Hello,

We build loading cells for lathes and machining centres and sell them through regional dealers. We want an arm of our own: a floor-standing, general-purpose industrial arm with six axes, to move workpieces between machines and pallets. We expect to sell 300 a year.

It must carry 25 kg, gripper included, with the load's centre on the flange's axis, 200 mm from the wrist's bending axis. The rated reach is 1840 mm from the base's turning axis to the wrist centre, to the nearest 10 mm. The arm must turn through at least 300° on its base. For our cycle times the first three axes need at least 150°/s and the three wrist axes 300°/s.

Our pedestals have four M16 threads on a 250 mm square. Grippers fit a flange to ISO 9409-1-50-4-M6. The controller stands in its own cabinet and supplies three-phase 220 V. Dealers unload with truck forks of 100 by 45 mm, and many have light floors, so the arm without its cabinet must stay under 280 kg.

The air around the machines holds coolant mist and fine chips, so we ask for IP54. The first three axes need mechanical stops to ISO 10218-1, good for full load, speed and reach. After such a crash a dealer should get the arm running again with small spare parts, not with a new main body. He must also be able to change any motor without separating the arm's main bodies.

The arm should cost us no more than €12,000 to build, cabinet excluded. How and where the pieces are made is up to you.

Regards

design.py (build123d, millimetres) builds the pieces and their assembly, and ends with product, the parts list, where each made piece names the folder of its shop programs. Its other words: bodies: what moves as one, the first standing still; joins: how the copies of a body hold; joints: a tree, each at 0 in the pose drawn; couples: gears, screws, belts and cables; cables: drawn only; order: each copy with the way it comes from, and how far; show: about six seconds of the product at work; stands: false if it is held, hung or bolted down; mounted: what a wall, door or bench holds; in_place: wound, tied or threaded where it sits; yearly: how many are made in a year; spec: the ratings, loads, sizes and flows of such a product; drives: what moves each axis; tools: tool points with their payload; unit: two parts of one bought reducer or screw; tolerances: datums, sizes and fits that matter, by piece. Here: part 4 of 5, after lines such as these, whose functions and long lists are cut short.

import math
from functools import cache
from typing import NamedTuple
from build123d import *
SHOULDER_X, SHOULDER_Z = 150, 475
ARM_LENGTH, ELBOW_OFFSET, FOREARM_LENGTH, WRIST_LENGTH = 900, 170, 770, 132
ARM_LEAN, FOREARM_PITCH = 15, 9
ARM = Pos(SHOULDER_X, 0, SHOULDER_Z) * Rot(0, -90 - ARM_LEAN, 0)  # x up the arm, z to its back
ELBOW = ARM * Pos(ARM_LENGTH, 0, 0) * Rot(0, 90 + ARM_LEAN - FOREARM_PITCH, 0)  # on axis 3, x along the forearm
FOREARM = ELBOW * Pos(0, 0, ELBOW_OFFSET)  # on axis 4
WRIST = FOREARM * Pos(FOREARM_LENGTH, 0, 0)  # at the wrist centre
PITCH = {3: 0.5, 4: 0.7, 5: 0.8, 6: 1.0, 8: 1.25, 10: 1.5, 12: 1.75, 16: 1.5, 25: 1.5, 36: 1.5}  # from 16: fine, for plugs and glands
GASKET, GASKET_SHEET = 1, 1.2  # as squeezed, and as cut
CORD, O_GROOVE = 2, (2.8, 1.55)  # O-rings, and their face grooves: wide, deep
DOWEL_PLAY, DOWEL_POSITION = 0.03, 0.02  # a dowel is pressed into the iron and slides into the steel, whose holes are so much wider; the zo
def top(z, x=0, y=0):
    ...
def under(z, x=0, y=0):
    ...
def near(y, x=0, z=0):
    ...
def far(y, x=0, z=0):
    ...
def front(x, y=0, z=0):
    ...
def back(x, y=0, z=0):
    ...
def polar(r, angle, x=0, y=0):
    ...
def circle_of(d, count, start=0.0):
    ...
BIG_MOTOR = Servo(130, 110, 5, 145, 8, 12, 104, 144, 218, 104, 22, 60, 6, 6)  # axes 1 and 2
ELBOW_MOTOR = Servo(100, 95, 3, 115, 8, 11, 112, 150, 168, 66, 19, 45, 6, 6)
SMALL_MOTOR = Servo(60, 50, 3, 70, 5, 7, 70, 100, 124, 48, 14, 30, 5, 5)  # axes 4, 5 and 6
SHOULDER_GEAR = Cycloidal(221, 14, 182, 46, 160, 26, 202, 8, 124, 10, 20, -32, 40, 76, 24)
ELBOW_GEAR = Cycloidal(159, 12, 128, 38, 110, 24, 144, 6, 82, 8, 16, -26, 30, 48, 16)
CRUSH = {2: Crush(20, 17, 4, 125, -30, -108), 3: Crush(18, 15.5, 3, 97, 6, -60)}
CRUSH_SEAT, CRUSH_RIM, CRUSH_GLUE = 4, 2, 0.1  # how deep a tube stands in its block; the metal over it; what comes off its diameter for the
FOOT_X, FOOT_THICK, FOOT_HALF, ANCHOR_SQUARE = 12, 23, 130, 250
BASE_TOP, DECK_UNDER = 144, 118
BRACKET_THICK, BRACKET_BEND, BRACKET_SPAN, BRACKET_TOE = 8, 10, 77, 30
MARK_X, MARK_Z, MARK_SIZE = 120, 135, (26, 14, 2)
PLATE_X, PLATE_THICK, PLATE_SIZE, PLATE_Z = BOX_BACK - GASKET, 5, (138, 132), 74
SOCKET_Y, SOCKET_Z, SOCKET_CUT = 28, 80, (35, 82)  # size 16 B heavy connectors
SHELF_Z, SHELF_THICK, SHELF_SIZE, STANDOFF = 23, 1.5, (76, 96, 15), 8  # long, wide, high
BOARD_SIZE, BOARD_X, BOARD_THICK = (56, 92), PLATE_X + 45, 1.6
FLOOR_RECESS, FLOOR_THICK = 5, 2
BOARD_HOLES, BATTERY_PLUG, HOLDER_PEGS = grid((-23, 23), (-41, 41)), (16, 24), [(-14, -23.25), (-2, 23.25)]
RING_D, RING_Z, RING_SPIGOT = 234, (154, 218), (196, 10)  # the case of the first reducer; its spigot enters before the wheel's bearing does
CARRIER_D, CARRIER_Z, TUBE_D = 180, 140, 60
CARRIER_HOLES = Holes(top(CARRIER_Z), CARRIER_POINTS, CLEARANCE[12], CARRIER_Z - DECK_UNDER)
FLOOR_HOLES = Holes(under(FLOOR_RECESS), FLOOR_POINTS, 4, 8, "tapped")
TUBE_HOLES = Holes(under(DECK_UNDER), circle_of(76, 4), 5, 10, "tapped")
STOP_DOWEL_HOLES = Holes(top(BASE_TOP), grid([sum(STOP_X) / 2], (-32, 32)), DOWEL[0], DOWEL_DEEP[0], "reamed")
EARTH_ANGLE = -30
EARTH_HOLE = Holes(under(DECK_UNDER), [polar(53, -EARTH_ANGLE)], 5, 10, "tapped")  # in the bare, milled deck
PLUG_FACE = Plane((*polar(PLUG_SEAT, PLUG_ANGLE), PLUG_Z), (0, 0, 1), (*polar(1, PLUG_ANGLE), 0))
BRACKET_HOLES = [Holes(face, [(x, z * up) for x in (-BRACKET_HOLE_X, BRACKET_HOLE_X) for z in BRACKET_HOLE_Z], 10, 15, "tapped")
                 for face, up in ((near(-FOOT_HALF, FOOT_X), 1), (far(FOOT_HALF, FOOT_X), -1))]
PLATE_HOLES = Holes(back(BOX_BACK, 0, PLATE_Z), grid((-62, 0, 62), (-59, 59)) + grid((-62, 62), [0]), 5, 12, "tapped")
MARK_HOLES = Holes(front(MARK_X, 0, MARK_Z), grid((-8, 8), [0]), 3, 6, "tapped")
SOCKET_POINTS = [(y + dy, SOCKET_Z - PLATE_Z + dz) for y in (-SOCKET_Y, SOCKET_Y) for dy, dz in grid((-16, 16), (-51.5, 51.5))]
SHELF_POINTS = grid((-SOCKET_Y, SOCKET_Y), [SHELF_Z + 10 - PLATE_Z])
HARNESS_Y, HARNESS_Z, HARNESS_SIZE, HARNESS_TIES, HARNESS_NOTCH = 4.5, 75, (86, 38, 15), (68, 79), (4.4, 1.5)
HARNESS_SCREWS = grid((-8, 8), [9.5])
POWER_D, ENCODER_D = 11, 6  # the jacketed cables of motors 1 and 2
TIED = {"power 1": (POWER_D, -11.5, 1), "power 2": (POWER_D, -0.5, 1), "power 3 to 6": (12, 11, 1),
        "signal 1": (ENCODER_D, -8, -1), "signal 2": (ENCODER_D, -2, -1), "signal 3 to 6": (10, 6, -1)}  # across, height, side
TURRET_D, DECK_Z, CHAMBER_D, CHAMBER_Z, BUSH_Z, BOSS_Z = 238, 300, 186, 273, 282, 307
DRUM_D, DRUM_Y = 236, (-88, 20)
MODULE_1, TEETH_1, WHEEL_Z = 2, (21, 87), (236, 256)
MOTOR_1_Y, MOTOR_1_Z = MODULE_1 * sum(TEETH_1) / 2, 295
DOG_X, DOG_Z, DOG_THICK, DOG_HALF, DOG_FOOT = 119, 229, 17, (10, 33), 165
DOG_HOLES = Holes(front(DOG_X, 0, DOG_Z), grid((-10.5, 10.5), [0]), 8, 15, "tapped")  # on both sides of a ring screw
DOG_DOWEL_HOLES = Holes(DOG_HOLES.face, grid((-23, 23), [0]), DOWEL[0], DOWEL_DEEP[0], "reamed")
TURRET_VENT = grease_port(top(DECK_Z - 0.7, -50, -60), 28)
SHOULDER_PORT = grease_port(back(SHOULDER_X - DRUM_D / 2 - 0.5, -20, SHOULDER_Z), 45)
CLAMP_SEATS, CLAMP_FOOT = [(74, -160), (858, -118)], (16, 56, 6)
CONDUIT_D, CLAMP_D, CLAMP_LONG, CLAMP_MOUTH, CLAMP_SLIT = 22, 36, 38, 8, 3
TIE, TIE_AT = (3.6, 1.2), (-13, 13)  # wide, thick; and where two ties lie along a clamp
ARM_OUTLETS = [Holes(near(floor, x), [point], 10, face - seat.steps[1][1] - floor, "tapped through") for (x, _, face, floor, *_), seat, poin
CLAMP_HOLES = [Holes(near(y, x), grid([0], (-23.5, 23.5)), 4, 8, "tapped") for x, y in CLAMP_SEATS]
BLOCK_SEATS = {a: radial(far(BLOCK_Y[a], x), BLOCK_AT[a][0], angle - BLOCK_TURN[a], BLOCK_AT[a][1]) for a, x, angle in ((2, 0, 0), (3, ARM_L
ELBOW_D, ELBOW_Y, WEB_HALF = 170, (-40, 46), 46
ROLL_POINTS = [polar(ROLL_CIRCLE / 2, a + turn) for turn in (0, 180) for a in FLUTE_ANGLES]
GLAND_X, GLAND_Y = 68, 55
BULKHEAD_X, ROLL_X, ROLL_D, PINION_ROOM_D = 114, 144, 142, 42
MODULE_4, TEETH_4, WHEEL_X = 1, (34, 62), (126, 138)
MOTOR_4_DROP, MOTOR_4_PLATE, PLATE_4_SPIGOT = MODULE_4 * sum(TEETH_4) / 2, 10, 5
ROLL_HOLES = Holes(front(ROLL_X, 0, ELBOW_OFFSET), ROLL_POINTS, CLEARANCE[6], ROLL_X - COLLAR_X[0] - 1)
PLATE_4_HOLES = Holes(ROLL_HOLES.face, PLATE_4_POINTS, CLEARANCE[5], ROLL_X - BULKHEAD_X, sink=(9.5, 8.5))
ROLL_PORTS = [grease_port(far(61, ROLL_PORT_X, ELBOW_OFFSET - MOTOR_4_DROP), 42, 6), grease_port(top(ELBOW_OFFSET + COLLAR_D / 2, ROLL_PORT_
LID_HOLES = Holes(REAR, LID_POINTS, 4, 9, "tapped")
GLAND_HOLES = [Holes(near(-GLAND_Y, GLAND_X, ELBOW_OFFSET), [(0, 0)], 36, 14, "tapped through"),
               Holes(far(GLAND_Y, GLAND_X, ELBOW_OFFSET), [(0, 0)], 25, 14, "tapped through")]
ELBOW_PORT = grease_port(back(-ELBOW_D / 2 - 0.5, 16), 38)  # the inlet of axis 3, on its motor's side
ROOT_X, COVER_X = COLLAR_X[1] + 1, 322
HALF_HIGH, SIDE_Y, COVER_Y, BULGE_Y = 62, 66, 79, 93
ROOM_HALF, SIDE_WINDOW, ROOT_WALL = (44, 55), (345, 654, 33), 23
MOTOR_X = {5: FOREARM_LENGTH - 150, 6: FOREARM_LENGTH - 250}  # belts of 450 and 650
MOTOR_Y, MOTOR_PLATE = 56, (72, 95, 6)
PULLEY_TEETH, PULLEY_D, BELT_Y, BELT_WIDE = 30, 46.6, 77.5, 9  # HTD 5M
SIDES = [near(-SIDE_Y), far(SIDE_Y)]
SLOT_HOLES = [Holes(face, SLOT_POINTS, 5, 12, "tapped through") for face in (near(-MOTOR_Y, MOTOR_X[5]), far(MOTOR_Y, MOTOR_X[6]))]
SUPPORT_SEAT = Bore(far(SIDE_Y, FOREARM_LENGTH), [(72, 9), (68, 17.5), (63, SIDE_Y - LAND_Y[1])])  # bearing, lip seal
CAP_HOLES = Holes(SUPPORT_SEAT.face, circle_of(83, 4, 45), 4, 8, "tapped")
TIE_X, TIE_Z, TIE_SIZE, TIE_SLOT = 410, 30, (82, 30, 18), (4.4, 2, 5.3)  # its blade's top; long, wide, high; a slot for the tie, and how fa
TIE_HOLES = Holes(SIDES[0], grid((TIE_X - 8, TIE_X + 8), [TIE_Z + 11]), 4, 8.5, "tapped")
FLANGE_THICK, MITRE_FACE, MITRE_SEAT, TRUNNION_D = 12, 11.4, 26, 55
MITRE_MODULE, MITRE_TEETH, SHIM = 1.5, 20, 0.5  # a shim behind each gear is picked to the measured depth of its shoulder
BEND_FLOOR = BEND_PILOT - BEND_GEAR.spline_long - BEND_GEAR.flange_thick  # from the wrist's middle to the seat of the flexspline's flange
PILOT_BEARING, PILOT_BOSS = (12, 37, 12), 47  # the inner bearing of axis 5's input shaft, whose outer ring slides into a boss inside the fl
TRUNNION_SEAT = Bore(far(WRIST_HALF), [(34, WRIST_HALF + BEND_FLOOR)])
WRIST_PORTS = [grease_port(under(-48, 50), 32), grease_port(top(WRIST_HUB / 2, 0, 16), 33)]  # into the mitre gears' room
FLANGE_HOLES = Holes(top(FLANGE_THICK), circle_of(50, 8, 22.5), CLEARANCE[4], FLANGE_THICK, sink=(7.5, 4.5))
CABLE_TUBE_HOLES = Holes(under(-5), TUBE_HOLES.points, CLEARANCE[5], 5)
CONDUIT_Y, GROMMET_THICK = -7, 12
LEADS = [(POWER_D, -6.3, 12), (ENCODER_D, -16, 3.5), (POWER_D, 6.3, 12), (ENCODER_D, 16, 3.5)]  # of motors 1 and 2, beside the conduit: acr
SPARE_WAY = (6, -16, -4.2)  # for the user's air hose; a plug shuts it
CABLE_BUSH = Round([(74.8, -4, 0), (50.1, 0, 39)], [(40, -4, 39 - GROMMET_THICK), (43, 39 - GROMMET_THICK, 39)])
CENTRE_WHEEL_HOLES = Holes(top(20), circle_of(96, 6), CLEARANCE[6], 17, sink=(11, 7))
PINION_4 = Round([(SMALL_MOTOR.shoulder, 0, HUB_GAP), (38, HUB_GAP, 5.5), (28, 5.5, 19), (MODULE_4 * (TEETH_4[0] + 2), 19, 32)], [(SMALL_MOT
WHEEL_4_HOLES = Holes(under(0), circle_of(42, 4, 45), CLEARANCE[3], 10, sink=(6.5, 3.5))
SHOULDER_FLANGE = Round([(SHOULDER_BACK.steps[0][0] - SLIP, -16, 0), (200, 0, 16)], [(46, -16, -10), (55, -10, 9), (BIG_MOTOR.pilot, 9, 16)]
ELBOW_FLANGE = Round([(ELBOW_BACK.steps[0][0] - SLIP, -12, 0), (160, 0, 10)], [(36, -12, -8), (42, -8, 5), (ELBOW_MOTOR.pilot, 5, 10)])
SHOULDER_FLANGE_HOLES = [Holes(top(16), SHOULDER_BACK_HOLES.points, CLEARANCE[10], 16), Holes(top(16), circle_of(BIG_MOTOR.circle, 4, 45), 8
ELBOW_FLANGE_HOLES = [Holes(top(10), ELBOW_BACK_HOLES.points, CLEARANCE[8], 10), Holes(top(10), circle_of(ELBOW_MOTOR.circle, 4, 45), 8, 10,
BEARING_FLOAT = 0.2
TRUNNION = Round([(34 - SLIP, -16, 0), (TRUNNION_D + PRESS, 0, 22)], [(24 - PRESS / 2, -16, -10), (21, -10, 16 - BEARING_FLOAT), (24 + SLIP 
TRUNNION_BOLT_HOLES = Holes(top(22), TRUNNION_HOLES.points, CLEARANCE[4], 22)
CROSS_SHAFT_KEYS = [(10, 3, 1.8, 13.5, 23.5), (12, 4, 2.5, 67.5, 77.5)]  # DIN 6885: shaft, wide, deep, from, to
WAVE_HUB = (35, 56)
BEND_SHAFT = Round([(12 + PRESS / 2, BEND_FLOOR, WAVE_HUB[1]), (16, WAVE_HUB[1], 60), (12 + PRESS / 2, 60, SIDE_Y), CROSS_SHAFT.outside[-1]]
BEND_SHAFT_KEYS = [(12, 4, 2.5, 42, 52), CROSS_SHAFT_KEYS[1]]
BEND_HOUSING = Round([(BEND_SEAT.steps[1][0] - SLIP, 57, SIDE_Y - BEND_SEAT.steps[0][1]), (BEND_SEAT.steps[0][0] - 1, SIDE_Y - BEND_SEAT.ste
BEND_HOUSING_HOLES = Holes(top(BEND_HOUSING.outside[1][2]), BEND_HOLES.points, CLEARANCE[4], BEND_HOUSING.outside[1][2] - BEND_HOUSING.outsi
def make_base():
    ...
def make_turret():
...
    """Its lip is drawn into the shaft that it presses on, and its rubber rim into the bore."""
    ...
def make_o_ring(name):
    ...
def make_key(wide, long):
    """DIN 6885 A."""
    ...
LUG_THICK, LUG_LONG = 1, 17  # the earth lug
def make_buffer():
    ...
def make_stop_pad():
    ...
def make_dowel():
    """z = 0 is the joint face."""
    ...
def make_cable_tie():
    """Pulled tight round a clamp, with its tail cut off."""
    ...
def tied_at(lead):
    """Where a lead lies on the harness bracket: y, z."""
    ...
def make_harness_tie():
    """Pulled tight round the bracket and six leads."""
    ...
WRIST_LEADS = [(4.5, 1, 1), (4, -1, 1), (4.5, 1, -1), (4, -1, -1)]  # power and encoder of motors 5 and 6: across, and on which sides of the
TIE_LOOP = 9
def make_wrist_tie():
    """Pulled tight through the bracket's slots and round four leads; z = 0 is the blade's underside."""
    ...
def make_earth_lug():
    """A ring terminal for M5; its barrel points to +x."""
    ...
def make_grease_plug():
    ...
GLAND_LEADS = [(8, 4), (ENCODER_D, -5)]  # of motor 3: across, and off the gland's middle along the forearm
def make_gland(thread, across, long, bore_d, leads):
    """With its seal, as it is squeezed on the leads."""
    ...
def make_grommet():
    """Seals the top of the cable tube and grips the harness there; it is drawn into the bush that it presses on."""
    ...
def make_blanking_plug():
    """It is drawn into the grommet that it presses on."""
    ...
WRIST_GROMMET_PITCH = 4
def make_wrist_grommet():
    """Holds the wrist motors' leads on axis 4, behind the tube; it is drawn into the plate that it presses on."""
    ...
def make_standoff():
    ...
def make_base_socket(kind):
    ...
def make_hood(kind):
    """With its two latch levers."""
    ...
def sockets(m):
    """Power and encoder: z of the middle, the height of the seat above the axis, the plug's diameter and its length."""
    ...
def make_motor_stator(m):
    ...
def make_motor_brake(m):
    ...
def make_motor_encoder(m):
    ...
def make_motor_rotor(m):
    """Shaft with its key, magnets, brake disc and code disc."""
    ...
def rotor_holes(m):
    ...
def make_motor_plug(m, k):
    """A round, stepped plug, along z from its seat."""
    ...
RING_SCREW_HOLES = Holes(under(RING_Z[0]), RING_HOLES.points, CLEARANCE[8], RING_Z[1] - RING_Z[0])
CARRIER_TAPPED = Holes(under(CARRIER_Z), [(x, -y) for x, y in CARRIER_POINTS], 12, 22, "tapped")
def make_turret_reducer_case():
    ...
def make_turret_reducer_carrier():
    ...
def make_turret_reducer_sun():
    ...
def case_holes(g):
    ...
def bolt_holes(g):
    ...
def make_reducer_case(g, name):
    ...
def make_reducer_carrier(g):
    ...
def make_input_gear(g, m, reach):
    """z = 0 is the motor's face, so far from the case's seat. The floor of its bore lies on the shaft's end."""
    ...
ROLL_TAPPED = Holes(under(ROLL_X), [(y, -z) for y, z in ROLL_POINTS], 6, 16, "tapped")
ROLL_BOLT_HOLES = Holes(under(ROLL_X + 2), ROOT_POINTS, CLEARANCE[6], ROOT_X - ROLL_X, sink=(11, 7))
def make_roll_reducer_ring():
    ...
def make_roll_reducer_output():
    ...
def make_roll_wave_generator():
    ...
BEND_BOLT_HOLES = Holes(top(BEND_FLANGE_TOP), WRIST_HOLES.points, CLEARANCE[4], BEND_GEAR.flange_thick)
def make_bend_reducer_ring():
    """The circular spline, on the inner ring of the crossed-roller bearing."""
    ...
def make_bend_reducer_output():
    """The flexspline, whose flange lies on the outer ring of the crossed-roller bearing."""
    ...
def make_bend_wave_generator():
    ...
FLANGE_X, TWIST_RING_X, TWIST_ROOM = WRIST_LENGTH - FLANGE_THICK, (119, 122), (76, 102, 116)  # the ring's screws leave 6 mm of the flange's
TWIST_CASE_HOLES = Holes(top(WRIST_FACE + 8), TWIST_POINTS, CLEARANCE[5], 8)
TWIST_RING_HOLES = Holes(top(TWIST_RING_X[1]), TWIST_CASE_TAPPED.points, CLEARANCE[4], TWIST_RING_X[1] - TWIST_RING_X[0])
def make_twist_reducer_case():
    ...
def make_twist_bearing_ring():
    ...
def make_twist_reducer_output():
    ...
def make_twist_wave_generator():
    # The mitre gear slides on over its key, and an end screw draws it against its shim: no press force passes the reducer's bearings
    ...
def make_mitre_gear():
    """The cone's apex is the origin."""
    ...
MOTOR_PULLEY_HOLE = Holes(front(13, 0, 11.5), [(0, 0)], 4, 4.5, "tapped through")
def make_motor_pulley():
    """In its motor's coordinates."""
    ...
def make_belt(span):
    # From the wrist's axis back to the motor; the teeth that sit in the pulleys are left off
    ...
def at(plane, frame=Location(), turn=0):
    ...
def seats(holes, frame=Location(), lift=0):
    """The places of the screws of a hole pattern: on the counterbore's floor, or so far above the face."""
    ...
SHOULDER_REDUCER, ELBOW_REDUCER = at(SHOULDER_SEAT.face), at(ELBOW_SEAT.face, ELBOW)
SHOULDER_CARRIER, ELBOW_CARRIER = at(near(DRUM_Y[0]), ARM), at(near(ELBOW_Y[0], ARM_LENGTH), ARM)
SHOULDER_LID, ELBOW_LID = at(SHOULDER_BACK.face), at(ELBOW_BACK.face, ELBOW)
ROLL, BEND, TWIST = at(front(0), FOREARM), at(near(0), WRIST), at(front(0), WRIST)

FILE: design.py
MOTOR_2_Y, MOTOR_3_Y = DRUM_Y[1] + SHOULDER_FLANGE.outside[-1][2], ELBOW_Y[1] + ELBOW_FLANGE.outside[-1][2]
MOTORS = {1: at(under(MOTOR_1_Z, 0, MOTOR_1_Y), turn=180), 2: at(near(MOTOR_2_Y, SHOULDER_X, SHOULDER_Z), turn=180), 3: at(near(MOTOR_3_Y), ELBOW),
          4: at(front(BULKHEAD_X - MOTOR_4_PLATE, 0, -MOTOR_4_DROP), FOREARM), 5: at(near(-MOTOR_Y, MOTOR_X[5]), FOREARM, 90), 6: at(far(MOTOR_Y, MOTOR_X[6]), FOREARM, 90)}
ROTORS = {**MOTORS, 1: MOTORS[1] * Rot(0, 0, -90), 4: MOTORS[4] * Rot(0, 0, 90)}  # turned so that the teeth mesh
SERVOS = {1: BIG_MOTOR, 2: BIG_MOTOR, 3: ELBOW_MOTOR, 4: SMALL_MOTOR, 5: SMALL_MOTOR, 6: SMALL_MOTOR}
SUN, PINION = Rot(0, 0, 90 + 180 / TEETH_1[1]), at(top(WHEEL_Z[0] - 2, 0, MOTOR_1_Y), turn=-90)
ROLL_INPUT, TWIST_INPUT, CROSS = ROLL * Rot(0, 0, 270 + 180 / TEETH_4[1]), TWIST * Rot(0, 0, 180 / MITRE_TEETH), at(far(0), WRIST)
CONNECTOR_PLATE, SOCKETS = at(PLATE_HOLES.face.offset(GASKET)), [at(back(PLATE_X - PLATE_THICK, y, SOCKET_Z)) for y in (-SOCKET_Y, SOCKET_Y)]
COVERS = [at(face.offset(GASKET), FOREARM) for face in SIDES]
PULLEYS = [place * Pos(0, 0, SIDE_Y) for place in (BEND, CROSS)]
BOARD = Pos(BOARD_X, 0, SHELF_Z + STANDOFF)
HARNESS = at(near(HARNESS_Y, PLATE_X, HARNESS_Z))
EARTH = seats(EARTH_HOLE)[0] * Rot(0, 0, -EARTH_ANGLE)
CLAMPS = [at(clamp_ring(end), at(CLAMP_HOLES[end].face, ARM)) for end in (0, 1)]
LID, TRUNNION_AT = at(LID_HOLES.face.offset(GASKET), ELBOW), at(TRUNNION_SEAT.face, WRIST)
SHAFT_BEARINGS = [TRUNNION_AT * Pos(0, 0, z) for z in (TRUNNION.inside[0][1], TRUNNION.inside[-1][1] + BEARING_FLOAT)] + [BEND * Pos(0, 0, BEND_SHAFT.outside[2][1])]
BUSH_TOP = BUSH_Z + CABLE_BUSH.outside[-1][2]
BLOCKS, DOG, TIE_BRACKET = {a: at(seat, ARM) for a, seat in BLOCK_SEATS.items()}, at(DOG_HOLES.face), at(top(TIE_Z - SHELF_THICK, TIE_X, -SIDE_Y), FOREARM, 90)
CRUSH_PLACES = {a: [at(seat.face.offset(-CRUSH_SEAT), BLOCKS[a]) for seat in CRUSH_SEATS[a]] for a in CRUSH}

PINION_4_END = SMALL_MOTOR.pilot_high + PINION_4.outside[-1][2]
END_WASHERS = {"pinion": (30, 6.6, 3), "pulley": (20, 4.3, 1.5), "earth": (10, 5.3, 0.6), "roll pinion": (20, 5.3, 2), "roll ring": (12, 6.4, 1.6), "shim": (16, 10.1, SHIM),
               "mitre": (15, 4.3, 1.5), "bend shim": (18, 12.1, WAVE_HUB[0] - BEND_FLOOR - PILOT_BEARING[2])}


def plug_at(axis, k):
    z, seat, *_ = sockets(SERVOS[axis])[k]
    return at(far(seat, 0, z), MOTORS[axis])


def motor_screws(*axes):
    return [MOTORS[a] * Rot(180, 0, 0) * Pos(u, v, SERVOS[a].flange) for a in axes for u, v in circle_of(SERVOS[a].circle, 4, 45)]


# Cap screws are of class 12.9 and button heads of 10.9; all are torqued with thread locker, but the earth screw, which has a toothed washer.
# In cast aluminium a screw gets only the preload of class 8.8 (M4 4.3, M5 7, M6 9.9 kN): each thread that carries the load holds 1.8 times that, as cast,
# and each of these joints passes its drive's peak by friction.
# The screws of the elbow's lid and of the connector plate only press a rubber gasket: they are tightened crosswise, M4 to 2 N m and M5 to 3 N m.
# Grease plugs, the roll plate's screws, the bolts of axis 5 and the pinions' washers are set in sealant; the floor plate, the arm's seats on its carriers,
# both faces of the reducers of axes 4 and 5, the bend housing and the flanges of the wrist lie on face sealant.
CAP, BUTTON, SET = "ISO4762", "ISO7380", "ISO4026"
SCREWS = {  # standard, thread, length, places
    "Bracket screw": (CAP, 10, 20, [p for holes in BRACKET_HOLES for p in seats(holes, lift=BRACKET_THICK)]),
    "Floor screw": (BUTTON, 4, 8, seats(FLOOR_HOLES, lift=FLOOR_THICK)),
    "Plate screw": (CAP, 5, 16, seats(PLATE_HOLES, lift=GASKET + PLATE_THICK)),
    "Socket screw": (CAP, 4, 8, [CONNECTOR_PLATE * Pos(u, v, PLATE_THICK + 4) for u, v in SOCKET_POINTS]),
    "Shelf screw": (BUTTON, 4, 6, [at(front(PLATE_X + SHELF_THICK, u, PLATE_Z + v)) for u, v in SHELF_POINTS]),
    "Harness screw": (BUTTON, 4, 6, [at(front(SHELF_THICK, y, z), HARNESS) for y, z in HARNESS_SCREWS]),
    "Board screw": (BUTTON, 3, 6, [BOARD * Pos(u, v, BOARD_THICK) for u, v in BOARD_HOLES]),
    "Mark screw": (BUTTON, 3, 6, seats(MARK_HOLES, lift=MARK_SIZE[2])),
    "Stop screw": (CAP, 8, 35, seats(STOP_SCREW_HOLES, Pos(0, 0, BASE_TOP))),
    "Carrier screw": (CAP, 12, 40, seats(CARRIER_TAPPED, lift=CARRIER_HOLES.depth)),
    "Tube screw": (CAP, 5, 12, seats(TUBE_HOLES, lift=CABLE_TUBE_HOLES.depth)),
    "Earth screw": (CAP, 5, 10, seats(EARTH_HOLE, lift=LUG_THICK + END_WASHERS["earth"][2])),
    "Ring screw": (CAP, 8, 80, seats(RING_SCREW_HOLES)),
    "Wheel screw": (CAP, 6, 20, seats(CENTRE_WHEEL_HOLES, SUN * Pos(0, 0, WHEEL_Z[0]))),
    "Pinion screw": (BUTTON, 6, 16, [ROTORS[1] * Pos(0, 0, BIG_MOTOR.shaft_long + 1 + END_WASHERS["pinion"][2])]),
    "Turret motor screw": (CAP, 8, 25, motor_screws(1)),
    "Dog screw": (CAP, 8, 30, seats(DOG_HOLES, lift=DOG_THICK)),
    "Shoulder case screw": (CAP, 8, 30, seats(case_holes(SHOULDER_GEAR), SHOULDER_REDUCER)),
    "Shoulder bolt": (CAP, 10, 70, seats(bolt_holes(SHOULDER_GEAR), SHOULDER_CARRIER)),
    "Shoulder flange screw": (CAP, 10, 30, seats(SHOULDER_FLANGE_HOLES[0], SHOULDER_LID)),
    "Shoulder motor screw": (CAP, 8, 20, motor_screws(2)),
    "Input gear screw": (CAP, 6, 20, [ROTORS[a] * Pos(0, 0, SERVOS[a].shaft_long + 9) for a in (2, 3)]),
    "Fill plug": (SET, 10, 10, [seats(holes, frame, -1)[0] for holes, frame in ((TURRET_VENT[0], Location()), (SHOULDER_PORT[0], Location()), *[(outlet, ARM) for outlet in ARM_OUTLETS],
                                                                                (ELBOW_PORT[0], ELBOW), *[(port[0], WRIST) for port in WRIST_PORTS])]),
    "Roll fill plug": (SET, 6, 6, [seats(port[0], ELBOW, -1)[0] for port in ROLL_PORTS]),
    "Block screw": (CAP, 8, 40, seats(BLOCK_SCREW_HOLES[2], BLOCKS[2])),
    "Elbow block screw": (CAP, 8, 20, seats(BLOCK_SCREW_HOLES[3], BLOCKS[3])),
    "Clamp screw": (CAP, 4, 12, [p for holes in CLAMP_HOLES for p in seats(holes, ARM, CLAMP_FOOT[2])]),
    "Elbow case screw": (CAP, 6, 25, seats(case_holes(ELBOW_GEAR), ELBOW_REDUCER)),
    "Elbow bolt": (CAP, 8, 60, seats(bolt_holes(ELBOW_GEAR), ELBOW_CARRIER)),
    "Elbow flange screw": (CAP, 8, 25, seats(ELBOW_FLANGE_HOLES[0], ELBOW_LID)),
    "Elbow motor screw": (CAP, 8, 20, motor_screws(3)),
    "Roll motor screw": (CAP, 5, 16, motor_screws(4)),
    "Roll plate screw": (CAP, 5, 30, seats(PLATE_4_HOLES, ELBOW)),
    "Roll ring screw": (CAP, 6, 30, seats(ROLL_TAPPED, ROLL, ROLL_HOLES.depth + END_WASHERS["roll ring"][2])),
    "Roll bolt": (CAP, 6, 40, seats(ROLL_BOLT_HOLES, ROLL)),
    "Roll wheel screw": (CAP, 3, 12, seats(WHEEL_4_HOLES, ROLL_INPUT * Pos(0, 0, WHEEL_X[0]))),
    "Roll pinion screw": (BUTTON, 5, 16, [ROTORS[4] * Pos(0, 0, PINION_4_END + END_WASHERS["roll pinion"][2])]),
    "Hub set screw": (SET, 4, 4, [p for a in (5, 6) for p in seats(MOTOR_PULLEY_HOLE, ROTORS[a])]),
    "Tie bracket screw": (BUTTON, 4, 8, seats(TIE_HOLES, FOREARM, SHELF_THICK)),
    "Lid screw": (CAP, 4, 12, seats(LID_SCREW_HOLES, LID)),
    "Bend motor screw": (CAP, 5, 12, motor_screws(5)),
    "Twist motor screw": (CAP, 5, 12, motor_screws(6)),
    "Bend plate screw": (CAP, 5, 16, seats(SLOT_HOLES[0], FOREARM, MOTOR_PLATE[2])),
    "Twist plate screw": (CAP, 5, 16, seats(SLOT_HOLES[1], FOREARM, MOTOR_PLATE[2])),
    "Bend ring screw": (CAP, 4, 20, seats(BEND_HOUSING_HOLES, BEND)),
    "Bend bolt": (CAP, 4, 30, seats(BEND_BOLT_HOLES, BEND)),
    "Pulley screw": (BUTTON, 4, 10, [p * Pos(0, 0, 14 + END_WASHERS["pulley"][2]) for p in PULLEYS]),
    "Cap screw": (BUTTON, 4, 8, seats(CAP_HOLES, FOREARM, BEARING_CAP[2])),
    "Near cover screw": (CAP, 4, 12, seats(COVER_SCREW_HOLES, COVERS[0])),
    "Far cover screw": (CAP, 4, 12, seats(COVER_SCREW_HOLES, COVERS[1])),
    "Trunnion screw": (CAP, 4, 30, seats(TRUNNION_BOLT_HOLES, TRUNNION_AT)),
    "Mitre screw": (BUTTON, 4, 10, [at(under(MITRE_FACE - END_WASHERS["mitre"][2]), TWIST_INPUT)]),
    "Twist case screw": (CAP, 5, 20, seats(TWIST_CASE_HOLES, TWIST)),
    "Twist ring screw": (CAP, 4, 10, seats(TWIST_RING_HOLES, TWIST)),
    "Tool flange screw": (CAP, 4, 16, seats(FLANGE_HOLES, TWIST * Pos(0, 0, FLANGE_X))),
}


def screws(name):
    return [place * make_screw(*SCREWS[name][:3]) for place in SCREWS[name][3]]


def washer(kind):
    outside, inside, thick = END_WASHERS[kind]
    return plain([(outside, 0, thick)], [(inside, 0, thick)])


if __name__ == "__main__":
    right, left, cover, gasket, motor_plate, pulley = make_right_bracket(), make_left_bracket(), make_side_cover(), make_cover_gasket(), make_motor_plate(), make_wrist_pulley()
    tubes, buffer, stop_pad, dowel, standoff = {a: make_crush_tube(a) for a in CRUSH}, make_buffer(), make_stop_pad(), make_dowel(), make_standoff()
    pulley_washer, ring_washer, shim = washer("pulley"), washer("roll ring"), washer("shim")
    squeezed, sunk, tie = O_GROOVE[1] - CORD / 2, Pos(0, 0, (GASKET - GASKET_SHEET) / 2), make_cable_tie()
    assembly = Compound(children=[
        make_base(),  # Base-1
        *[Pos(FOOT_X, 0, 0) * Rot(0, 0, a) * right for a in (0, 180)],  # Right bracket
        *[Pos(FOOT_X, 0, 0) * Rot(0, 0, a) * left for a in (0, 180)],  # Left bracket
        Pos(0, 0, FLOOR_RECESS - FLOOR_THICK) * make_floor_plate(),  # Floor plate-1
        at(PLATE_HOLES.face) * sunk * make_plate_gasket(),  # Plate gasket-1
        CONNECTOR_PLATE * make_connector_plate(),  # Connector plate-1
        SOCKETS[0] * make_base_socket("power"),  # Power socket-1
        SOCKETS[0] * make_hood("power"),  # Power hood-1
        SOCKETS[1] * make_base_socket("signal"),  # Base socket-1
        SOCKETS[1] * make_hood("signal"),  # Hood-1
        Pos(PLATE_X, 0, SHELF_Z) * make_battery_shelf(),  # Battery shelf-1
        *[Pos(BOARD_X + u, v, SHELF_Z) * standoff for u, v in BOARD_HOLES],  # Standoff
        BOARD * make_battery_board(),  # Battery board-1
        HARNESS * make_harness_bracket(),  # Harness bracket-1
        *[HARNESS * Pos(x, 0, 0) * make_harness_tie() for x in HARNESS_TIES],  # Harness tie
        at(MARK_HOLES.face) * make_zero_mark(),  # Zero mark-1
        Pos(0, 0, BASE_TOP) * make_stop_block(),  # Stop block-1
        *[at(flank, Pos(0, 0, BASE_TOP)) * stop_pad for flank in STOP_FLANKS],  # Stop pad
        *[place * dowel for holes in (STOP_DOWEL_HOLES, DOG_DOWEL_HOLES) for place in seats(holes)],  # Dowel
        at(PLUG_FACE) * make_grease_plug(),  # Grease plug-1
        Pos(0, 0, DECK_UNDER) * make_cable_tube(),  # Cable tube-1
        Pos(0, 0, DECK_UNDER + squeezed) * make_o_ring("Tube"),  # Tube O-ring-1
        Pos(0, 0, CARRIER_Z - squeezed) * make_o_ring("Carrier"),  # Carrier O-ring-1
        EARTH * make_earth_lug(),  # Earth lug-1
        EARTH * Pos(0, 0, LUG_THICK) * washer("earth"),  # Earth washer-1
        make_turret_reducer_carrier(),  # Turret reducer carrier-1
        make_turret_reducer_case(),  # Turret reducer case-1
        SUN * make_turret_reducer_sun(),  # Turret reducer sun-1
        Pos(0, 0, RING_Z[1] - squeezed) * make_o_ring("Turret"),  # Turret O-ring-1
        SUN * Pos(0, 0, WHEEL_Z[0]) * make_centre_wheel(),  # Centre wheel-1
        Pos(0, 0, WHEEL_Z[1] + 2) * make_bearing_ring(70, 90, 10, False),  # Wheel bearing inner-1
        Pos(0, 0, WHEEL_Z[1] + 2) * make_bearing_ring(70, 90, 10, True),  # Wheel bearing outer-1
        make_turret(),  # Turret-1
        Pos(0, 0, BUSH_Z) * make_cable_bush(),  # Cable bush-1
        Pos(0, 0, BUSH_TOP) * make_grommet(),  # Harness grommet-1
        Pos(*SPARE_WAY[1:], BUSH_TOP) * make_blanking_plug(),  # Blanking plug-1
        Pos(0, 0, 270) * make_lip_seal(TUBE_D, 75, 8),  # Tube seal-1
        Pos(0, MOTOR_1_Y, MOTOR_1_Z - 19) * make_lip_seal(48, 62, 8),  # Pinion seal-1
        PINION * make_turret_pinion(),  # Turret pinion-1
        ROTORS[1] * Pos(0, 0, BIG_MOTOR.shaft_long + 1) * washer("pinion"),  # Pinion washer-1
        DOG * make_stop_dog(),  # Stop dog-1
        *[MOTORS[a] * make_motor_stator(BIG_MOTOR) for a in (1, 2)],  # Big motor stator
        *[MOTORS[a] * make_motor_brake(BIG_MOTOR) for a in (1, 2)],  # Big motor brake
        *[MOTORS[a] * make_motor_encoder(BIG_MOTOR) for a in (1, 2)],  # Big motor encoder
        *[ROTORS[a] * make_motor_rotor(BIG_MOTOR) for a in (1, 2)],  # Big motor rotor
        *[plug_at(a, 0) * make_motor_plug(BIG_MOTOR, 0) for a in (1, 2)],  # Big motor power plug
        *[plug_at(a, 1) * make_motor_plug(BIG_MOTOR, 1) for a in (1, 2)],  # Big motor encoder plug
        SHOULDER_REDUCER * make_reducer_case(SHOULDER_GEAR, "Shoulder"),  # Shoulder reducer case-1
        SHOULDER_CARRIER * make_reducer_carrier(SHOULDER_GEAR),  # Shoulder reducer carrier-1
        ROTORS[2] * make_input_gear(SHOULDER_GEAR, BIG_MOTOR, MOTOR_2_Y - DRUM_Y[0]),  # Shoulder input gear-1
        SHOULDER_REDUCER * Pos(0, 0, squeezed) * make_o_ring("Shoulder"),  # Shoulder O-ring-1
        SHOULDER_LID * make_shoulder_motor_flange(),  # Shoulder motor flange-1
        SHOULDER_LID * Pos(0, 0, -squeezed) * make_o_ring("Shoulder flange"),  # Shoulder flange O-ring-1
        SHOULDER_LID * Pos(0, 0, -10) * make_lip_seal(SHOULDER_GEAR.gear, 55, 8),  # Shoulder seal-1
        ARM * make_upper_arm(),  # Upper arm-1
        at(CLAMP_HOLES[0].face, ARM) * make_shoulder_clamp(),  # Shoulder clamp-1
        at(CLAMP_HOLES[1].face, ARM) * make_elbow_clamp(),  # Elbow clamp-1
        *[ring * Pos(0, 0, z) * Rot(0, 0, -25) * tie for ring in CLAMPS for z in TIE_AT],  # Cable tie
        BLOCKS[2] * make_buffer_block(),  # Buffer block-1
        BLOCKS[3] * make_elbow_buffer_block(),  # Elbow buffer block-1
        *[place * tubes[2] for place in CRUSH_PLACES[2]],  # Crush tube
        *[place * tubes[3] for place in CRUSH_PLACES[3]],  # Elbow crush tube
        *[place * Pos(0, 0, CRUSH_LONG[a]) * buffer for a in CRUSH for place in CRUSH_PLACES[a]],  # Buffer
        ELBOW_CARRIER * make_reducer_carrier(ELBOW_GEAR),  # Elbow reducer carrier-1
        ELBOW_REDUCER * make_reducer_case(ELBOW_GEAR, "Elbow"),  # Elbow reducer case-1
        ROTORS[3] * make_input_gear(ELBOW_GEAR, ELBOW_MOTOR, MOTOR_3_Y - ELBOW_Y[0]),  # Elbow input gear-1
        ELBOW_REDUCER * Pos(0, 0, squeezed) * make_o_ring("Elbow"),  # Elbow O-ring-1
        ELBOW * make_elbow(),  # Elbow-1
        LID * make_elbow_lid(),  # Elbow lid-1
        at(LID_HOLES.face, ELBOW) * sunk * make_lid_gasket(),  # Lid gasket-1
        ELBOW_LID * make_elbow_motor_flange(),  # Elbow motor flange-1
        ELBOW_LID * Pos(0, 0, -squeezed) * make_o_ring("Elbow flange"),  # Elbow flange O-ring-1
        ELBOW_LID * Pos(0, 0, -8) * make_lip_seal(ELBOW_GEAR.gear, 42, 7),  # Elbow seal-1
        MOTORS[3] * make_motor_stator(ELBOW_MOTOR),  # Elbow motor stator-1
        MOTORS[3] * make_motor_brake(ELBOW_MOTOR),  # Elbow motor brake-1
        MOTORS[3] * make_motor_encoder(ELBOW_MOTOR),  # Elbow motor encoder-1
        ROTORS[3] * make_motor_rotor(ELBOW_MOTOR),  # Elbow motor rotor-1
        plug_at(3, 0) * make_motor_plug(ELBOW_MOTOR, 0),  # Elbow motor power plug-1
        plug_at(3, 1) * make_motor_plug(ELBOW_MOTOR, 1),  # Elbow motor encoder plug-1
        at(GLAND_HOLES[0].face, ELBOW) * make_gland(36, 54, 52, CONDUIT_D + 2, [(CONDUIT_D, 0)]),  # Conduit gland-1
        at(GLAND_HOLES[1].face, ELBOW) * make_gland(25, 32, 26, 19, GLAND_LEADS),  # Motor gland-1
        *[MOTORS[a] * make_motor_stator(SMALL_MOTOR) for a in (4, 5, 6)],  # Small motor stator
        *[MOTORS[a] * make_motor_brake(SMALL_MOTOR) for a in (4, 5, 6)],  # Small motor brake
        *[MOTORS[a] * make_motor_encoder(SMALL_MOTOR) for a in (4, 5, 6)],  # Small motor encoder
        *[ROTORS[a] * make_motor_rotor(SMALL_MOTOR) for a in (4, 5, 6)],  # Small motor rotor
        *[plug_at(a, 0) * make_motor_plug(SMALL_MOTOR, 0) for a in (4, 5, 6)],  # Small motor power plug
        *[plug_at(a, 1) * make_motor_plug(SMALL_MOTOR, 1) for a in (4, 5, 6)],  # Small motor encoder plug
        ROLL * Pos(0, 0, BULKHEAD_X - MOTOR_4_PLATE) * make_roll_motor_plate(),  # Roll motor plate-1
        ROLL * Pos(0, 0, BULKHEAD_X - MOTOR_4_PLATE) * make_wrist_grommet(),  # Wrist grommet-1
        MOTORS[4] * Pos(0, 0, MOTOR_4_PLATE + squeezed) * make_o_ring("Roll plate"),  # Roll plate O-ring-1

        at(under(PLATE_4_SEAL_Z), MOTORS[4]) * make_lip_seal(PINION_4.outside[1][0], *PLATE_4_SEAL),  # Roll pinion seal-1
        at(under(WHEEL_X[0] - 1), ROLL) * make_lip_seal(30, 40, 7),  # Roll tube seal-1
        ROTORS[4] * Pos(0, 0, SMALL_MOTOR.pilot_high) * make_roll_pinion(),  # Roll pinion-1
        ROTORS[4] * Pos(0, 0, PINION_4_END) * washer("roll pinion"),  # Roll pinion washer-1
        ROLL_INPUT * Pos(0, 0, WHEEL_X[0]) * make_roll_wheel(),  # Roll wheel-1
        ROLL * make_roll_reducer_ring(),  # Roll reducer ring-1
        ROLL * Pos(0, 0, ROLL_X + CORD / 2) * make_o_ring("Roll"),  # Roll O-ring-1
        *[place * ring_washer for place in seats(ROLL_TAPPED, ROLL, ROLL_HOLES.depth)],  # Roll ring washer
        ROLL * make_roll_reducer_output(),  # Roll reducer output-1
        ROLL_INPUT * make_roll_wave_generator(),  # Roll wave generator-1
        ROLL * Pos(0, 0, ROOT_X + 2) * make_roll_tube(),  # Roll tube-1
        ROLL * Pos(0, 0, ROOT_X + 2 - squeezed) * make_o_ring("Roll tube"),  # Roll tube O-ring-1
        FOREARM * make_forearm(),  # Forearm-1
        TIE_BRACKET * make_tie_bracket(),  # Tie bracket-1
        TIE_BRACKET * Pos(SIDE_Y, 0, 0) * make_wrist_tie(),  # Wrist tie-1
        *[place * cover for place in COVERS],  # Side cover
        *[place * Pos(0, 0, -GASKET) * sunk * gasket for place in COVERS],  # Cover gasket
        *[MOTORS[a] * Rot(0, 0, 90) * motor_plate for a in (5, 6)],  # Motor plate
        *[ROTORS[a] * make_motor_pulley() for a in (5, 6)],  # Motor pulley
        at(near(-BELT_Y), WRIST) * make_belt(FOREARM_LENGTH - MOTOR_X[5]),  # Bend belt-1
        at(far(BELT_Y), WRIST) * make_belt(FOREARM_LENGTH - MOTOR_X[6]),  # Twist belt-1
        *[place * pulley for place in PULLEYS],  # Wrist pulley
        *[place * Pos(0, 0, 14) * pulley_washer for place in PULLEYS],  # Pulley washer
        BEND * make_bend_reducer_ring(),  # Bend reducer ring-1
        BEND * make_bend_reducer_output(),  # Bend reducer output-1
        BEND * make_bend_wave_generator(),  # Bend wave generator-1
        BEND * make_bend_shaft(),  # Bend shaft-1
        BEND * make_bend_housing(),  # Bend housing-1
        BEND * Pos(0, 0, BEND_HOUSING.inside[0][1]) * make_lip_seal(16, 24, 3),  # Bend seal-1
        BEND * Pos(0, 0, BEND_FLOOR) * make_bearing_ring(*PILOT_BEARING, False),  # Pilot bearing inner-1
        BEND * Pos(0, 0, BEND_FLOOR) * make_bearing_ring(*PILOT_BEARING, True),  # Pilot bearing outer-1
        BEND * Pos(0, 0, BEND_FLOOR + PILOT_BEARING[2]) * washer("bend shim"),  # Bend shim-1
        CROSS * Pos(0, 0, SIDE_Y - 9) * make_bearing_ring(TRUNNION_D, 72, 9, False),  # Support bearing inner-1
        CROSS * Pos(0, 0, SIDE_Y - 9) * make_bearing_ring(TRUNNION_D, 72, 9, True),  # Support bearing outer-1
        CROSS * Pos(0, 0, SIDE_Y - SUPPORT_SEAT.steps[1][1]) * make_lip_seal(TRUNNION_D, 68, 8),  # Wrist seal-1
        CROSS * Pos(0, 0, SIDE_Y) * make_bearing_cap(),  # Bearing cap-1
        WRIST * make_wrist_body(),  # Wrist body-1
        TRUNNION_AT * make_trunnion(),  # Trunnion-1
        *[place * make_bearing_ring(12, 24, 6, False) for place in SHAFT_BEARINGS],  # Shaft bearing inner
        *[place * make_bearing_ring(12, 24, 6, True) for place in SHAFT_BEARINGS],  # Shaft bearing outer
        TRUNNION_AT * Pos(0, 0, -10) * make_bearing_spacer(),  # Bearing spacer-1
        TRUNNION_AT * Pos(0, 0, -6) * make_lip_seal(15, 21, 3),  # Shaft seal-1
        CROSS * make_cross_shaft(),  # Cross shaft-1
        *[at(front(3.2, 0, 18.5), place) * make_key(3, 10) for place in (CROSS, TWIST_INPUT)],  # Gear key
        *[at(front(3.5, 0, (z0 + z1) / 2), place) * make_key(4, 10) for place, keys in ((CROSS, CROSS_SHAFT_KEYS[1:]), (BEND, BEND_SHAFT_KEYS)) for *_, z0, z1 in keys],  # Pulley key
        *[place * make_mitre_gear() for place in (CROSS, TWIST_INPUT)],  # Mitre gear
        *[place * Pos(0, 0, MITRE_SEAT) * shim for place in (CROSS, TWIST_INPUT)],  # Mitre shim
        at(under(MITRE_FACE), TWIST_INPUT) * washer("mitre"),  # Mitre washer-1
        TWIST * make_twist_reducer_case(),  # Twist reducer case-1
        TWIST * make_twist_bearing_ring(),  # Twist bearing ring-1
        TWIST * make_twist_reducer_output(),  # Twist reducer output-1
        TWIST_INPUT * make_twist_wave_generator(),  # Twist wave generator-1
        TWIST * Pos(0, 0, FLANGE_X) * make_tool_flange(),  # Tool flange-1
        *screws("Bracket screw"),  # Bracket screw
        *screws("Floor screw"),  # Floor screw
        *screws("Plate screw"),  # Plate screw
        *screws("Socket screw"),  # Socket screw
        *screws("Shelf screw"),  # Shelf screw
        *screws("Harness screw"),  # Harness screw
        *screws("Board screw"),  # Board screw
        *screws("Mark screw"),  # Mark screw
        *screws("Stop screw"),  # Stop screw
        *screws("Carrier screw"),  # Carrier screw
        *screws("Tube screw"),  # Tube screw
        *screws("Earth screw"),  # Earth screw
        *screws("Ring screw"),  # Ring screw
        *screws("Wheel screw"),  # Wheel screw
        *screws("Pinion screw"),  # Pinion screw
        *screws("Turret motor screw"),  # Turret motor screw
        *screws("Dog screw"),  # Dog screw
        *screws("Shoulder case screw"),  # Shoulder case screw
        *screws("Shoulder bolt"),  # Shoulder bolt
        *screws("Shoulder flange screw"),  # Shoulder flange screw
        *screws("Shoulder motor screw"),  # Shoulder motor screw
        *screws("Input gear screw"),  # Input gear screw
        *screws("Fill plug"),  # Fill plug
        *screws("Roll fill plug"),  # Roll fill plug
        *screws("Block screw"),  # Block screw
        *screws("Elbow block screw"),  # Elbow block screw
        *screws("Clamp screw"),  # Clamp screw
        *screws("Elbow case screw"),  # Elbow case screw
        *screws("Elbow bolt"),  # Elbow bolt
        *screws("Elbow flange screw"),  # Elbow flange screw
        *screws("Elbow motor screw"),  # Elbow motor screw
        *screws("Roll motor screw"),  # Roll motor screw
        *screws("Roll plate screw"),  # Roll plate screw
        *screws("Roll ring screw"),  # Roll ring screw
        *screws("Roll bolt"),  # Roll bolt
        *screws("Roll wheel screw"),  # Roll wheel screw
        *screws("Roll pinion screw"),  # Roll pinion screw
        *screws("Hub set screw"),  # Hub set screw
        *screws("Tie bracket screw"),  # Tie bracket screw
        *screws("Lid screw"),  # Lid screw
        *screws("Bend motor screw"),  # Bend motor screw
        *screws("Twist motor screw"),  # Twist motor screw
        *screws("Bend plate screw"),  # Bend plate screw
        *screws("Twist plate screw"),  # Twist plate screw
        *screws("Bend ring screw"),  # Bend ring screw
        *screws("Bend bolt"),  # Bend bolt
        *screws("Pulley screw"),  # Pulley screw
        *screws("Cap screw"),  # Cap screw
        *screws("Near cover screw"),  # Near cover screw
        *screws("Far cover screw"),  # Far cover screw
        *screws("Trunnion screw"),  # Trunnion screw
        *screws("Mitre screw"),  # Mitre screw
        *screws("Twist case screw"),  # Twist case screw
        *screws("Twist ring screw"),  # Twist ring screw
        *screws("Tool flange screw"),  # Tool flange screw
    ])


# ================================================================ the product
def named(*names):
    """All copies of these screws; any other name is a copy's own, or stands for the first."""
    return [c for n in names for c in ([f"{n}-{k + 1}" for k in range(len(SCREWS[n][3]))] if n in SCREWS else [n if n[-1].isdigit() else f"{n}-1"])]


def spot(frame, x=0, y=0, z=0):
    return [round(v, 4) for v in (frame * Pos(x, y, z)).position]


def way(frame, x=0, y=0, z=1):
    return [round(v, 6) for v in (Location((0, 0, 0), frame.orientation) * Pos(x, y, z)).position]


def threads(*patterns):
    return [{"male": False, "d": h.d, "pitch": PITCH[h.d], "from": spot(p), "to": spot(p, z=-h.depth)} for h in patterns for p in seats(h)]


def dowelled(holes):
    """The close sizes of a pair of dowel holes; their face and the holes themselves are the datums."""
    axes = [spot(p, z=-holes.depth / 2) for p in seats(holes)]
    middle = spot(at(holes.face), *[sum(c) / 2 for c in zip(*holes.points)])
    return {"datums": [middle, *axes], "features": [{"at": p, "d": holes.d, "size": "H7", "position": DOWEL_POSITION} for p in axes]}


def stem(d, long):
    return [{"male": True, "d": d, "pitch": PITCH[d], "from": [0, 0, 0], "to": [0, 0, -long]}]


def made(name, material, finish):
    return {name: {"folder": name.lower().replace(" ", "_"), "material": material, "finish": finish}}


def bought(what, finish, material, **parts):
    """Pieces of one bought unit: grams, or (grams, further words)."""
    return {name.replace("_", " "): {"bought": what, "finish": finish, "material": material, **({"grams": g[0], **g[1]} if isinstance(g, tuple) else {"grams": g})} for name, g in parts.items()}


def servo(size, what, m, stator, rotor, brake, encoder, plug):
    parts = {"stator": stator, "brake": brake, "encoder": encoder, "power_plug": plug, "encoder_plug": plug // 2, "rotor": (rotor, {"finish": "steel", "threads": threads(*rotor_holes(m))})}
    return bought(f"AC servo motor {what}, 200 V, with 24 V spring brake, thermal protector, 23-bit absolute encoder and plugs for crimped contacts", "#4a4a50 paint", "steel", **{f"{size}_motor_{k}": g for k, g in parts.items()})


MOTOR_NAMES = {1: ("Big", 1), 2: ("Big", 2), 3: ("Elbow", 1), 4: ("Small", 1), 5: ("Small", 2), 6: ("Small", 3)}


def motor(axis, *parts):
    size, k = MOTOR_NAMES[axis]
    return [f"{size} motor {part}-{k}" for part in parts or ("stator", "brake", "encoder", "power plug", "encoder plug")]


def put(names, frame=None, travel=60, side=(0, 0, 1)):
    """A step of the order: from that side of the frame."""
    names = [names] if isinstance(names, str) else names
    return {"put": names if names[0][0] == "@" else named(*names), **({} if frame is None else {"from": way(frame, *side), "travel": travel})}


def drive_in(name, first=0, last=None):
    _, d, length, places = SCREWS[name]
    return {"put": named(name)[first:last], "from": way(places[first]), "travel": length + d + 2}


def group(name, *steps):
    return {"group": name, "steps": list(steps)}


def hinge(name, on, moves, frame, limits=None, side=(0, 0, 1)):
    return {"name": name, "type": "hinge", "on": on, "moves": moves, "at": spot(frame), "axis": way(frame, *side), **({"range": limits} if limits else {})}


WHITE, GREY, IRON, ALLOY, GEAR_STEEL = "#f0f0f2 paint", "#6b727c paint", "ductile iron", "aluminium A356", "case-hardening steel 16MnCr5"
WORLD, UP, DOWN, NEAR, FAR, AHEAD, BEHIND = Location(), (0, 0, 1), (0, 0, -1), (0, -1, 0), (0, 1, 0), (1, 0, 0), (-1, 0, 0)
PAINTED_SCREWS = ("Shoulder case screw", "Elbow case screw", "Dog screw", "Fill plug", "Roll fill plug", "Block screw", "Elbow block screw", "Roll ring screw", "Lid screw", "Clamp screw", "Twist case screw")
ELBOW_ANGLE = FOREARM_PITCH - ARM_LEAN  # from square to the upper arm
copies = lambda name, *numbers: [f"{name}-{k}" for k in numbers]
TIES, RING_WASHERS = copies("Cable tie", 1, 2, 3, 4), copies("Roll ring washer", *range(1, len(ROLL_POINTS) + 1))
CRUSHED = [(f"{name}-{k + 1}", f"{block}-1", place) for a, name, block in ((2, "Crush tube", "Buffer block"), (3, "Elbow crush tube", "Elbow buffer block")) for k, place in enumerate(CRUSH_PLACES[a])]
ALL = lambda axis: motor(axis) + motor(axis, "rotor")


def run(body, frame, *points):
    """Points of a cable on one body: x, y, z and its heading there, in that frame."""
    return [[body, spot(frame, *p[:3]), way(frame, *Vector(p[3:]).normalized())] for p in points]


def cable(d, finish, *runs):
    return {"d": d, "finish": finish, "through": [p for points in runs for p in points]}


def into_plug(body, axis, k, side):
    """The end of a lead on a motor's power (0) or encoder (1) plug, which it meets heading along side."""
    _, _, d, long = sockets(SERVOS[axis])[k]
    return run(body, plug_at(axis, k), (-side[0] * (d - 1) / 2, -side[1] * (d - 1) / 2, long if side[2] else 0.75 * long, *side))


POWER, SIGNAL = "#2a2a2e rubber", "#3c4046 rubber"
INSERT_X, CONDUIT_Z, LOOP_X, LOOP_HALF = PLATE_X - PLATE_THICK + 16, 110, 40, 86
CONDUIT_END = (GLAND_X, 9 - GLAND_Y, ELBOW_OFFSET)


def through_clamp(end):
    return run("upper arm", CLAMPS[end], *[(0, 0, s * (CLAMP_LONG / 2 - CLAMP_MOUTH), *UP) for s in (-1, 1)])


def base_loop(name, low, y):
    """From a socket through the ties, round that side of the base and back to the middle: slack for axis 1, and for taking the connector plate out."""
    _, high, side = TIED[name]
    return (run("base", WORLD, (INSERT_X, -side * (SOCKET_Y - 11), HARNESS_Z + 1.2 * high, *AHEAD)) + run("base", HARNESS, *[(x, *tied_at(name), *AHEAD) for x in (HARNESS_TIES[0] - 2, HARNESS_SIZE[0])])
            + run("base", WORLD, (LOOP_X, -side * LOOP_HALF, low, *AHEAD), (LOOP_X + (LOOP_HALF + side * y) / 2, (y - side * LOOP_HALF) / 2, low, 0, side, 0), (LOOP_X, y, low, *BEHIND)))


def into_conduit(name, x):
    return base_loop(name, CONDUIT_Z - LOOP_X + x, CONDUIT_Y) + run("turret", WORLD, (x, CONDUIT_Y, CONDUIT_Z, *UP))


def up_the_tube(name, low, lead):
    """On up through axis 1, in whose tube the leads twist."""
    _, x, y = LEADS[lead]
    return base_loop(name, low, y) + run("base", WORLD, (x, y, low + LOOP_X - x, *UP)) + run("turret", WORLD, (x, y, BUSH_TOP - GROMMET_THICK - 4, *UP), (x, y, BUSH_TOP + 1, *UP))


def out_of_the_gland(lead):
    _, dx = GLAND_LEADS[lead]
    return from_conduit(dx, 0) + run("elbow", ELBOW, (GLAND_X + dx, GLAND_Y + 26, ELBOW_OFFSET, *FAR))


def from_conduit(dx, dz):
    return run("elbow", ELBOW * Pos(*CONDUIT_END), (dx, 0, dz, *FAR))


def coil(body, frame, x0, x1, turns, y, z, half_y, half_z):
    """Slack that lies in loose turns along x, about a middle that goes from y[0] to y[1]."""
    steps, points = round(4 * turns), []
    for k in range(steps + 1):
        (u, v), long = polar(1, 90 * k), (x1 - x0) / (2 * math.pi * turns)
        points.append((x0 + (x1 - x0) * k / steps, y[0] + (y[1] - y[0]) * k / steps + half_y * v, z + half_z * u, long, half_y * u, -half_z * v))
    return run(body, frame, *points)


def through_axis_4(lead):
    """From the conduit through the grommet and the tube, then in a loose turn that takes the twist, to the tie in the forearm."""
    _, y, z = WRIST_LEADS[lead]
    u, v, tied = y * WRIST_GROMMET_PITCH, z * WRIST_GROMMET_PITCH, (y * TIE_LOOP / 4, TIE_Z - SHELF_THICK + (z - 2) * TIE_LOOP / 4)
    return (from_conduit(3 - u, v) + run("elbow", FOREARM, *[(x, u, v, *AHEAD) for x in (BULKHEAD_X - MOTOR_4_PLATE, BULKHEAD_X)]) + run("forearm", FOREARM, (ROOT_X + ROOT_WALL, u, v, *AHEAD))
            + coil("forearm", FOREARM, 245, 375, 1, (tied[0],) * 2, tied[1] - 22, 22, 22) + run("forearm", FOREARM, *[(TIE_X + dx, *tied, *AHEAD) for dx in (-6, 6)]))


# The cabinet feeds everything through two coded sockets, X1 (power, y = -28) and X2 (signal, y = +28)
#   rail                  source                                     feeds                                          by
#   3 x 200 V, 18 A       servo drivers 1 and 2                      motors 1 and 2                                 X1, 40 A poles; 4 x 2.5 mm2 and a pair, 11 across
#   3 x 200 V, 8 A        servo driver 3                             motor 3                                        X1, 40 A poles, the conduit; 4 x 1.5 mm2 and a pair, 6 across (8 sheathed)
#   3 x 200 V, 2.8 A      servo drivers 4, 5 and 6                   motors 4, 5 and 6                              X1, 10 A poles, the conduit; 4 x 0.5 mm2 and a pair, 4.5 across
#   5 V, 1.2 A            the drivers' six encoder inputs (RS-485)   six absolute encoders                          X2; screened leads of three pairs, 4 across (6 sheathed)
#   3.6 V, 0.2 mA         the battery board's cell                   the encoders' turn counters, with the 5 V off  X2; a pair in each encoder lead
#   earth                 the cabinet                                base, and each motor's frame                   X1's earth contact; a 6 mm2 lead to the earth screw, and a core of each power lead
# Each driver has limits of its own, which give its reducer's peak torque; friction helps in braking, so that limit is the lower. Fuses and overload trips are in the cabinet.
#   axis                  1      2      3      4      5      6
#   ratio                 134.8  121    126    91.2   80     50
#   efficiency            0.8    0.8    0.8    0.7    0.7    0.7
#   driving, A            28.6   39.8   17     8.3    7      8
#   braking, A            18.3   25.5   10.9   4.1    3.4    3.9
#   at the joint, N m     2450   3060   1030   240    178    127
# Whatever lies in the open or passes a seal is round and jacketed. Motors 1 and 2 have filled, torsion-proof servo and encoder cables with a polyurethane jacket, from socket to plug.
# The leads of axes 3 to 6 are thin-wall ETFE cores, 600 V (2.0 and 1.3 across for 1.5 and 0.5 mm2), in a braided sleeve, and lie only in the conduit and in shut castings.
# Those of motor 3 leave the elbow in polyurethane sheaths, which are potted inside the gland and sealed in the plugs.
# The conduit is robot conduit, 22 x 18: smooth polyurethane on an insulated spring-steel helix, made to bend to R 45 in motion, and half filled. It lies at R 66 or more, and at R 60 at the ends of the ranges.
# It is the second insulation in the upper arm, which holds no terminal; nor does the wrist.
# The harness is made and changed as one part. It is drawn in from the base without the motors' plugs, which the bush and the motor gland don't pass beside the leads.
# Its crimped contacts are clipped into the plugs at the motors, and grommets and gland seals are slit and closed with sealant.
# The cell can't be charged past its diode, and its resistor holds a short to 16 mA.
# The stop buttons on cabinet and pendant give a stop of category 1: the drivers brake at their braking limits, which halts axis 2 within 27 degrees at full load and speed;
# after 0.5 s two channels take their supply and the 24 V away, so the brakes shut. If the supply fails, relays short the motors' phases through resistors.
CABLES = [
    # The conduit hangs free in the tube, and turns with the turret. Both clamps grip it: it lies still and clear of the walls in the upper arm, and a free loop takes each joint's swing.
    cable(CONDUIT_D, "black rubber", run("turret", WORLD, (0, CONDUIT_Y, CONDUIT_Z, *UP), (0, CONDUIT_Y, BUSH_TOP - GROMMET_THICK + 2, *UP), (2, -38, 369, 0.08, -0.83, 0.56), (10, -104, 375, 0.16, -0.91, -0.4),
                                         (10, -165, 341, -0.07, -0.93, -0.44), (18, -232, 323, 0.29, -0.92, -0.03), (54, -285, 338, 0.7, -0.51, 0.52)),
          run("upper arm", WORLD, (98, -292, 385, 0.53, 0.27, 0.82), (130, -242, 460, 0.06, 0.56, 0.84)), through_clamp(0),
          run("upper arm", ARM, (240, -170, 0, 1, 0.1, 0), (560, -158, 0, 1, 0.06, 0), (795, -137, 0, 1, 0.06, 0)), through_clamp(1),
          run("elbow", ELBOW, (11, -186, -6, 0.42, -0.7, 0.63), (49, -229, 37, 0.52, -0.46, 0.81), (74, -229, 104, 0.14, 0.46, 0.89), (72, -173, 153, -0.12, 0.92, 0.41),
              (GLAND_X, -GLAND_Y - 49, ELBOW_OFFSET, *FAR), (*CONDUIT_END, *FAR))),
    cable(12, POWER, into_conduit("power 3 to 6", -5)),  # power of axes 3 to 6
    cable(10, SIGNAL, into_conduit("signal 3 to 6", 6)),  # their encoders
    cable(4.5, "#8fb321 plastic", run("base", WORLD, (INSERT_X, -SOCKET_Y, 110, *AHEAD), (-30, -76, 94, 1, -0.3, -0.1), (48, -72, 76, 1, 0.5, 0)),
          run("base", EARTH, (LUG_LONG + 15, 0, 18, *DOWN), (LUG_LONG, 0, 2.6, *BEHIND))),  # earth
    cable(4, SIGNAL, run("base", BOARD, (*BATTERY_PLUG, BOARD_THICK, *UP), (BATTERY_PLUG[0] - 18, BATTERY_PLUG[1], 24, *BEHIND), (INSERT_X - BOARD_X, SOCKET_Y + 10, 22, *BEHIND))),
    cable(POWER_D, POWER, up_the_tube("power 1", 36, 0), run("turret", WORLD, (31, 31, 365, 1.3, 0.3, 0.2), (80, 74, 370, 0.1, 1, 0), (73, 160, 394, -0.2, 0.9, 0.2)), into_plug("turret", 1, 0, AHEAD)),
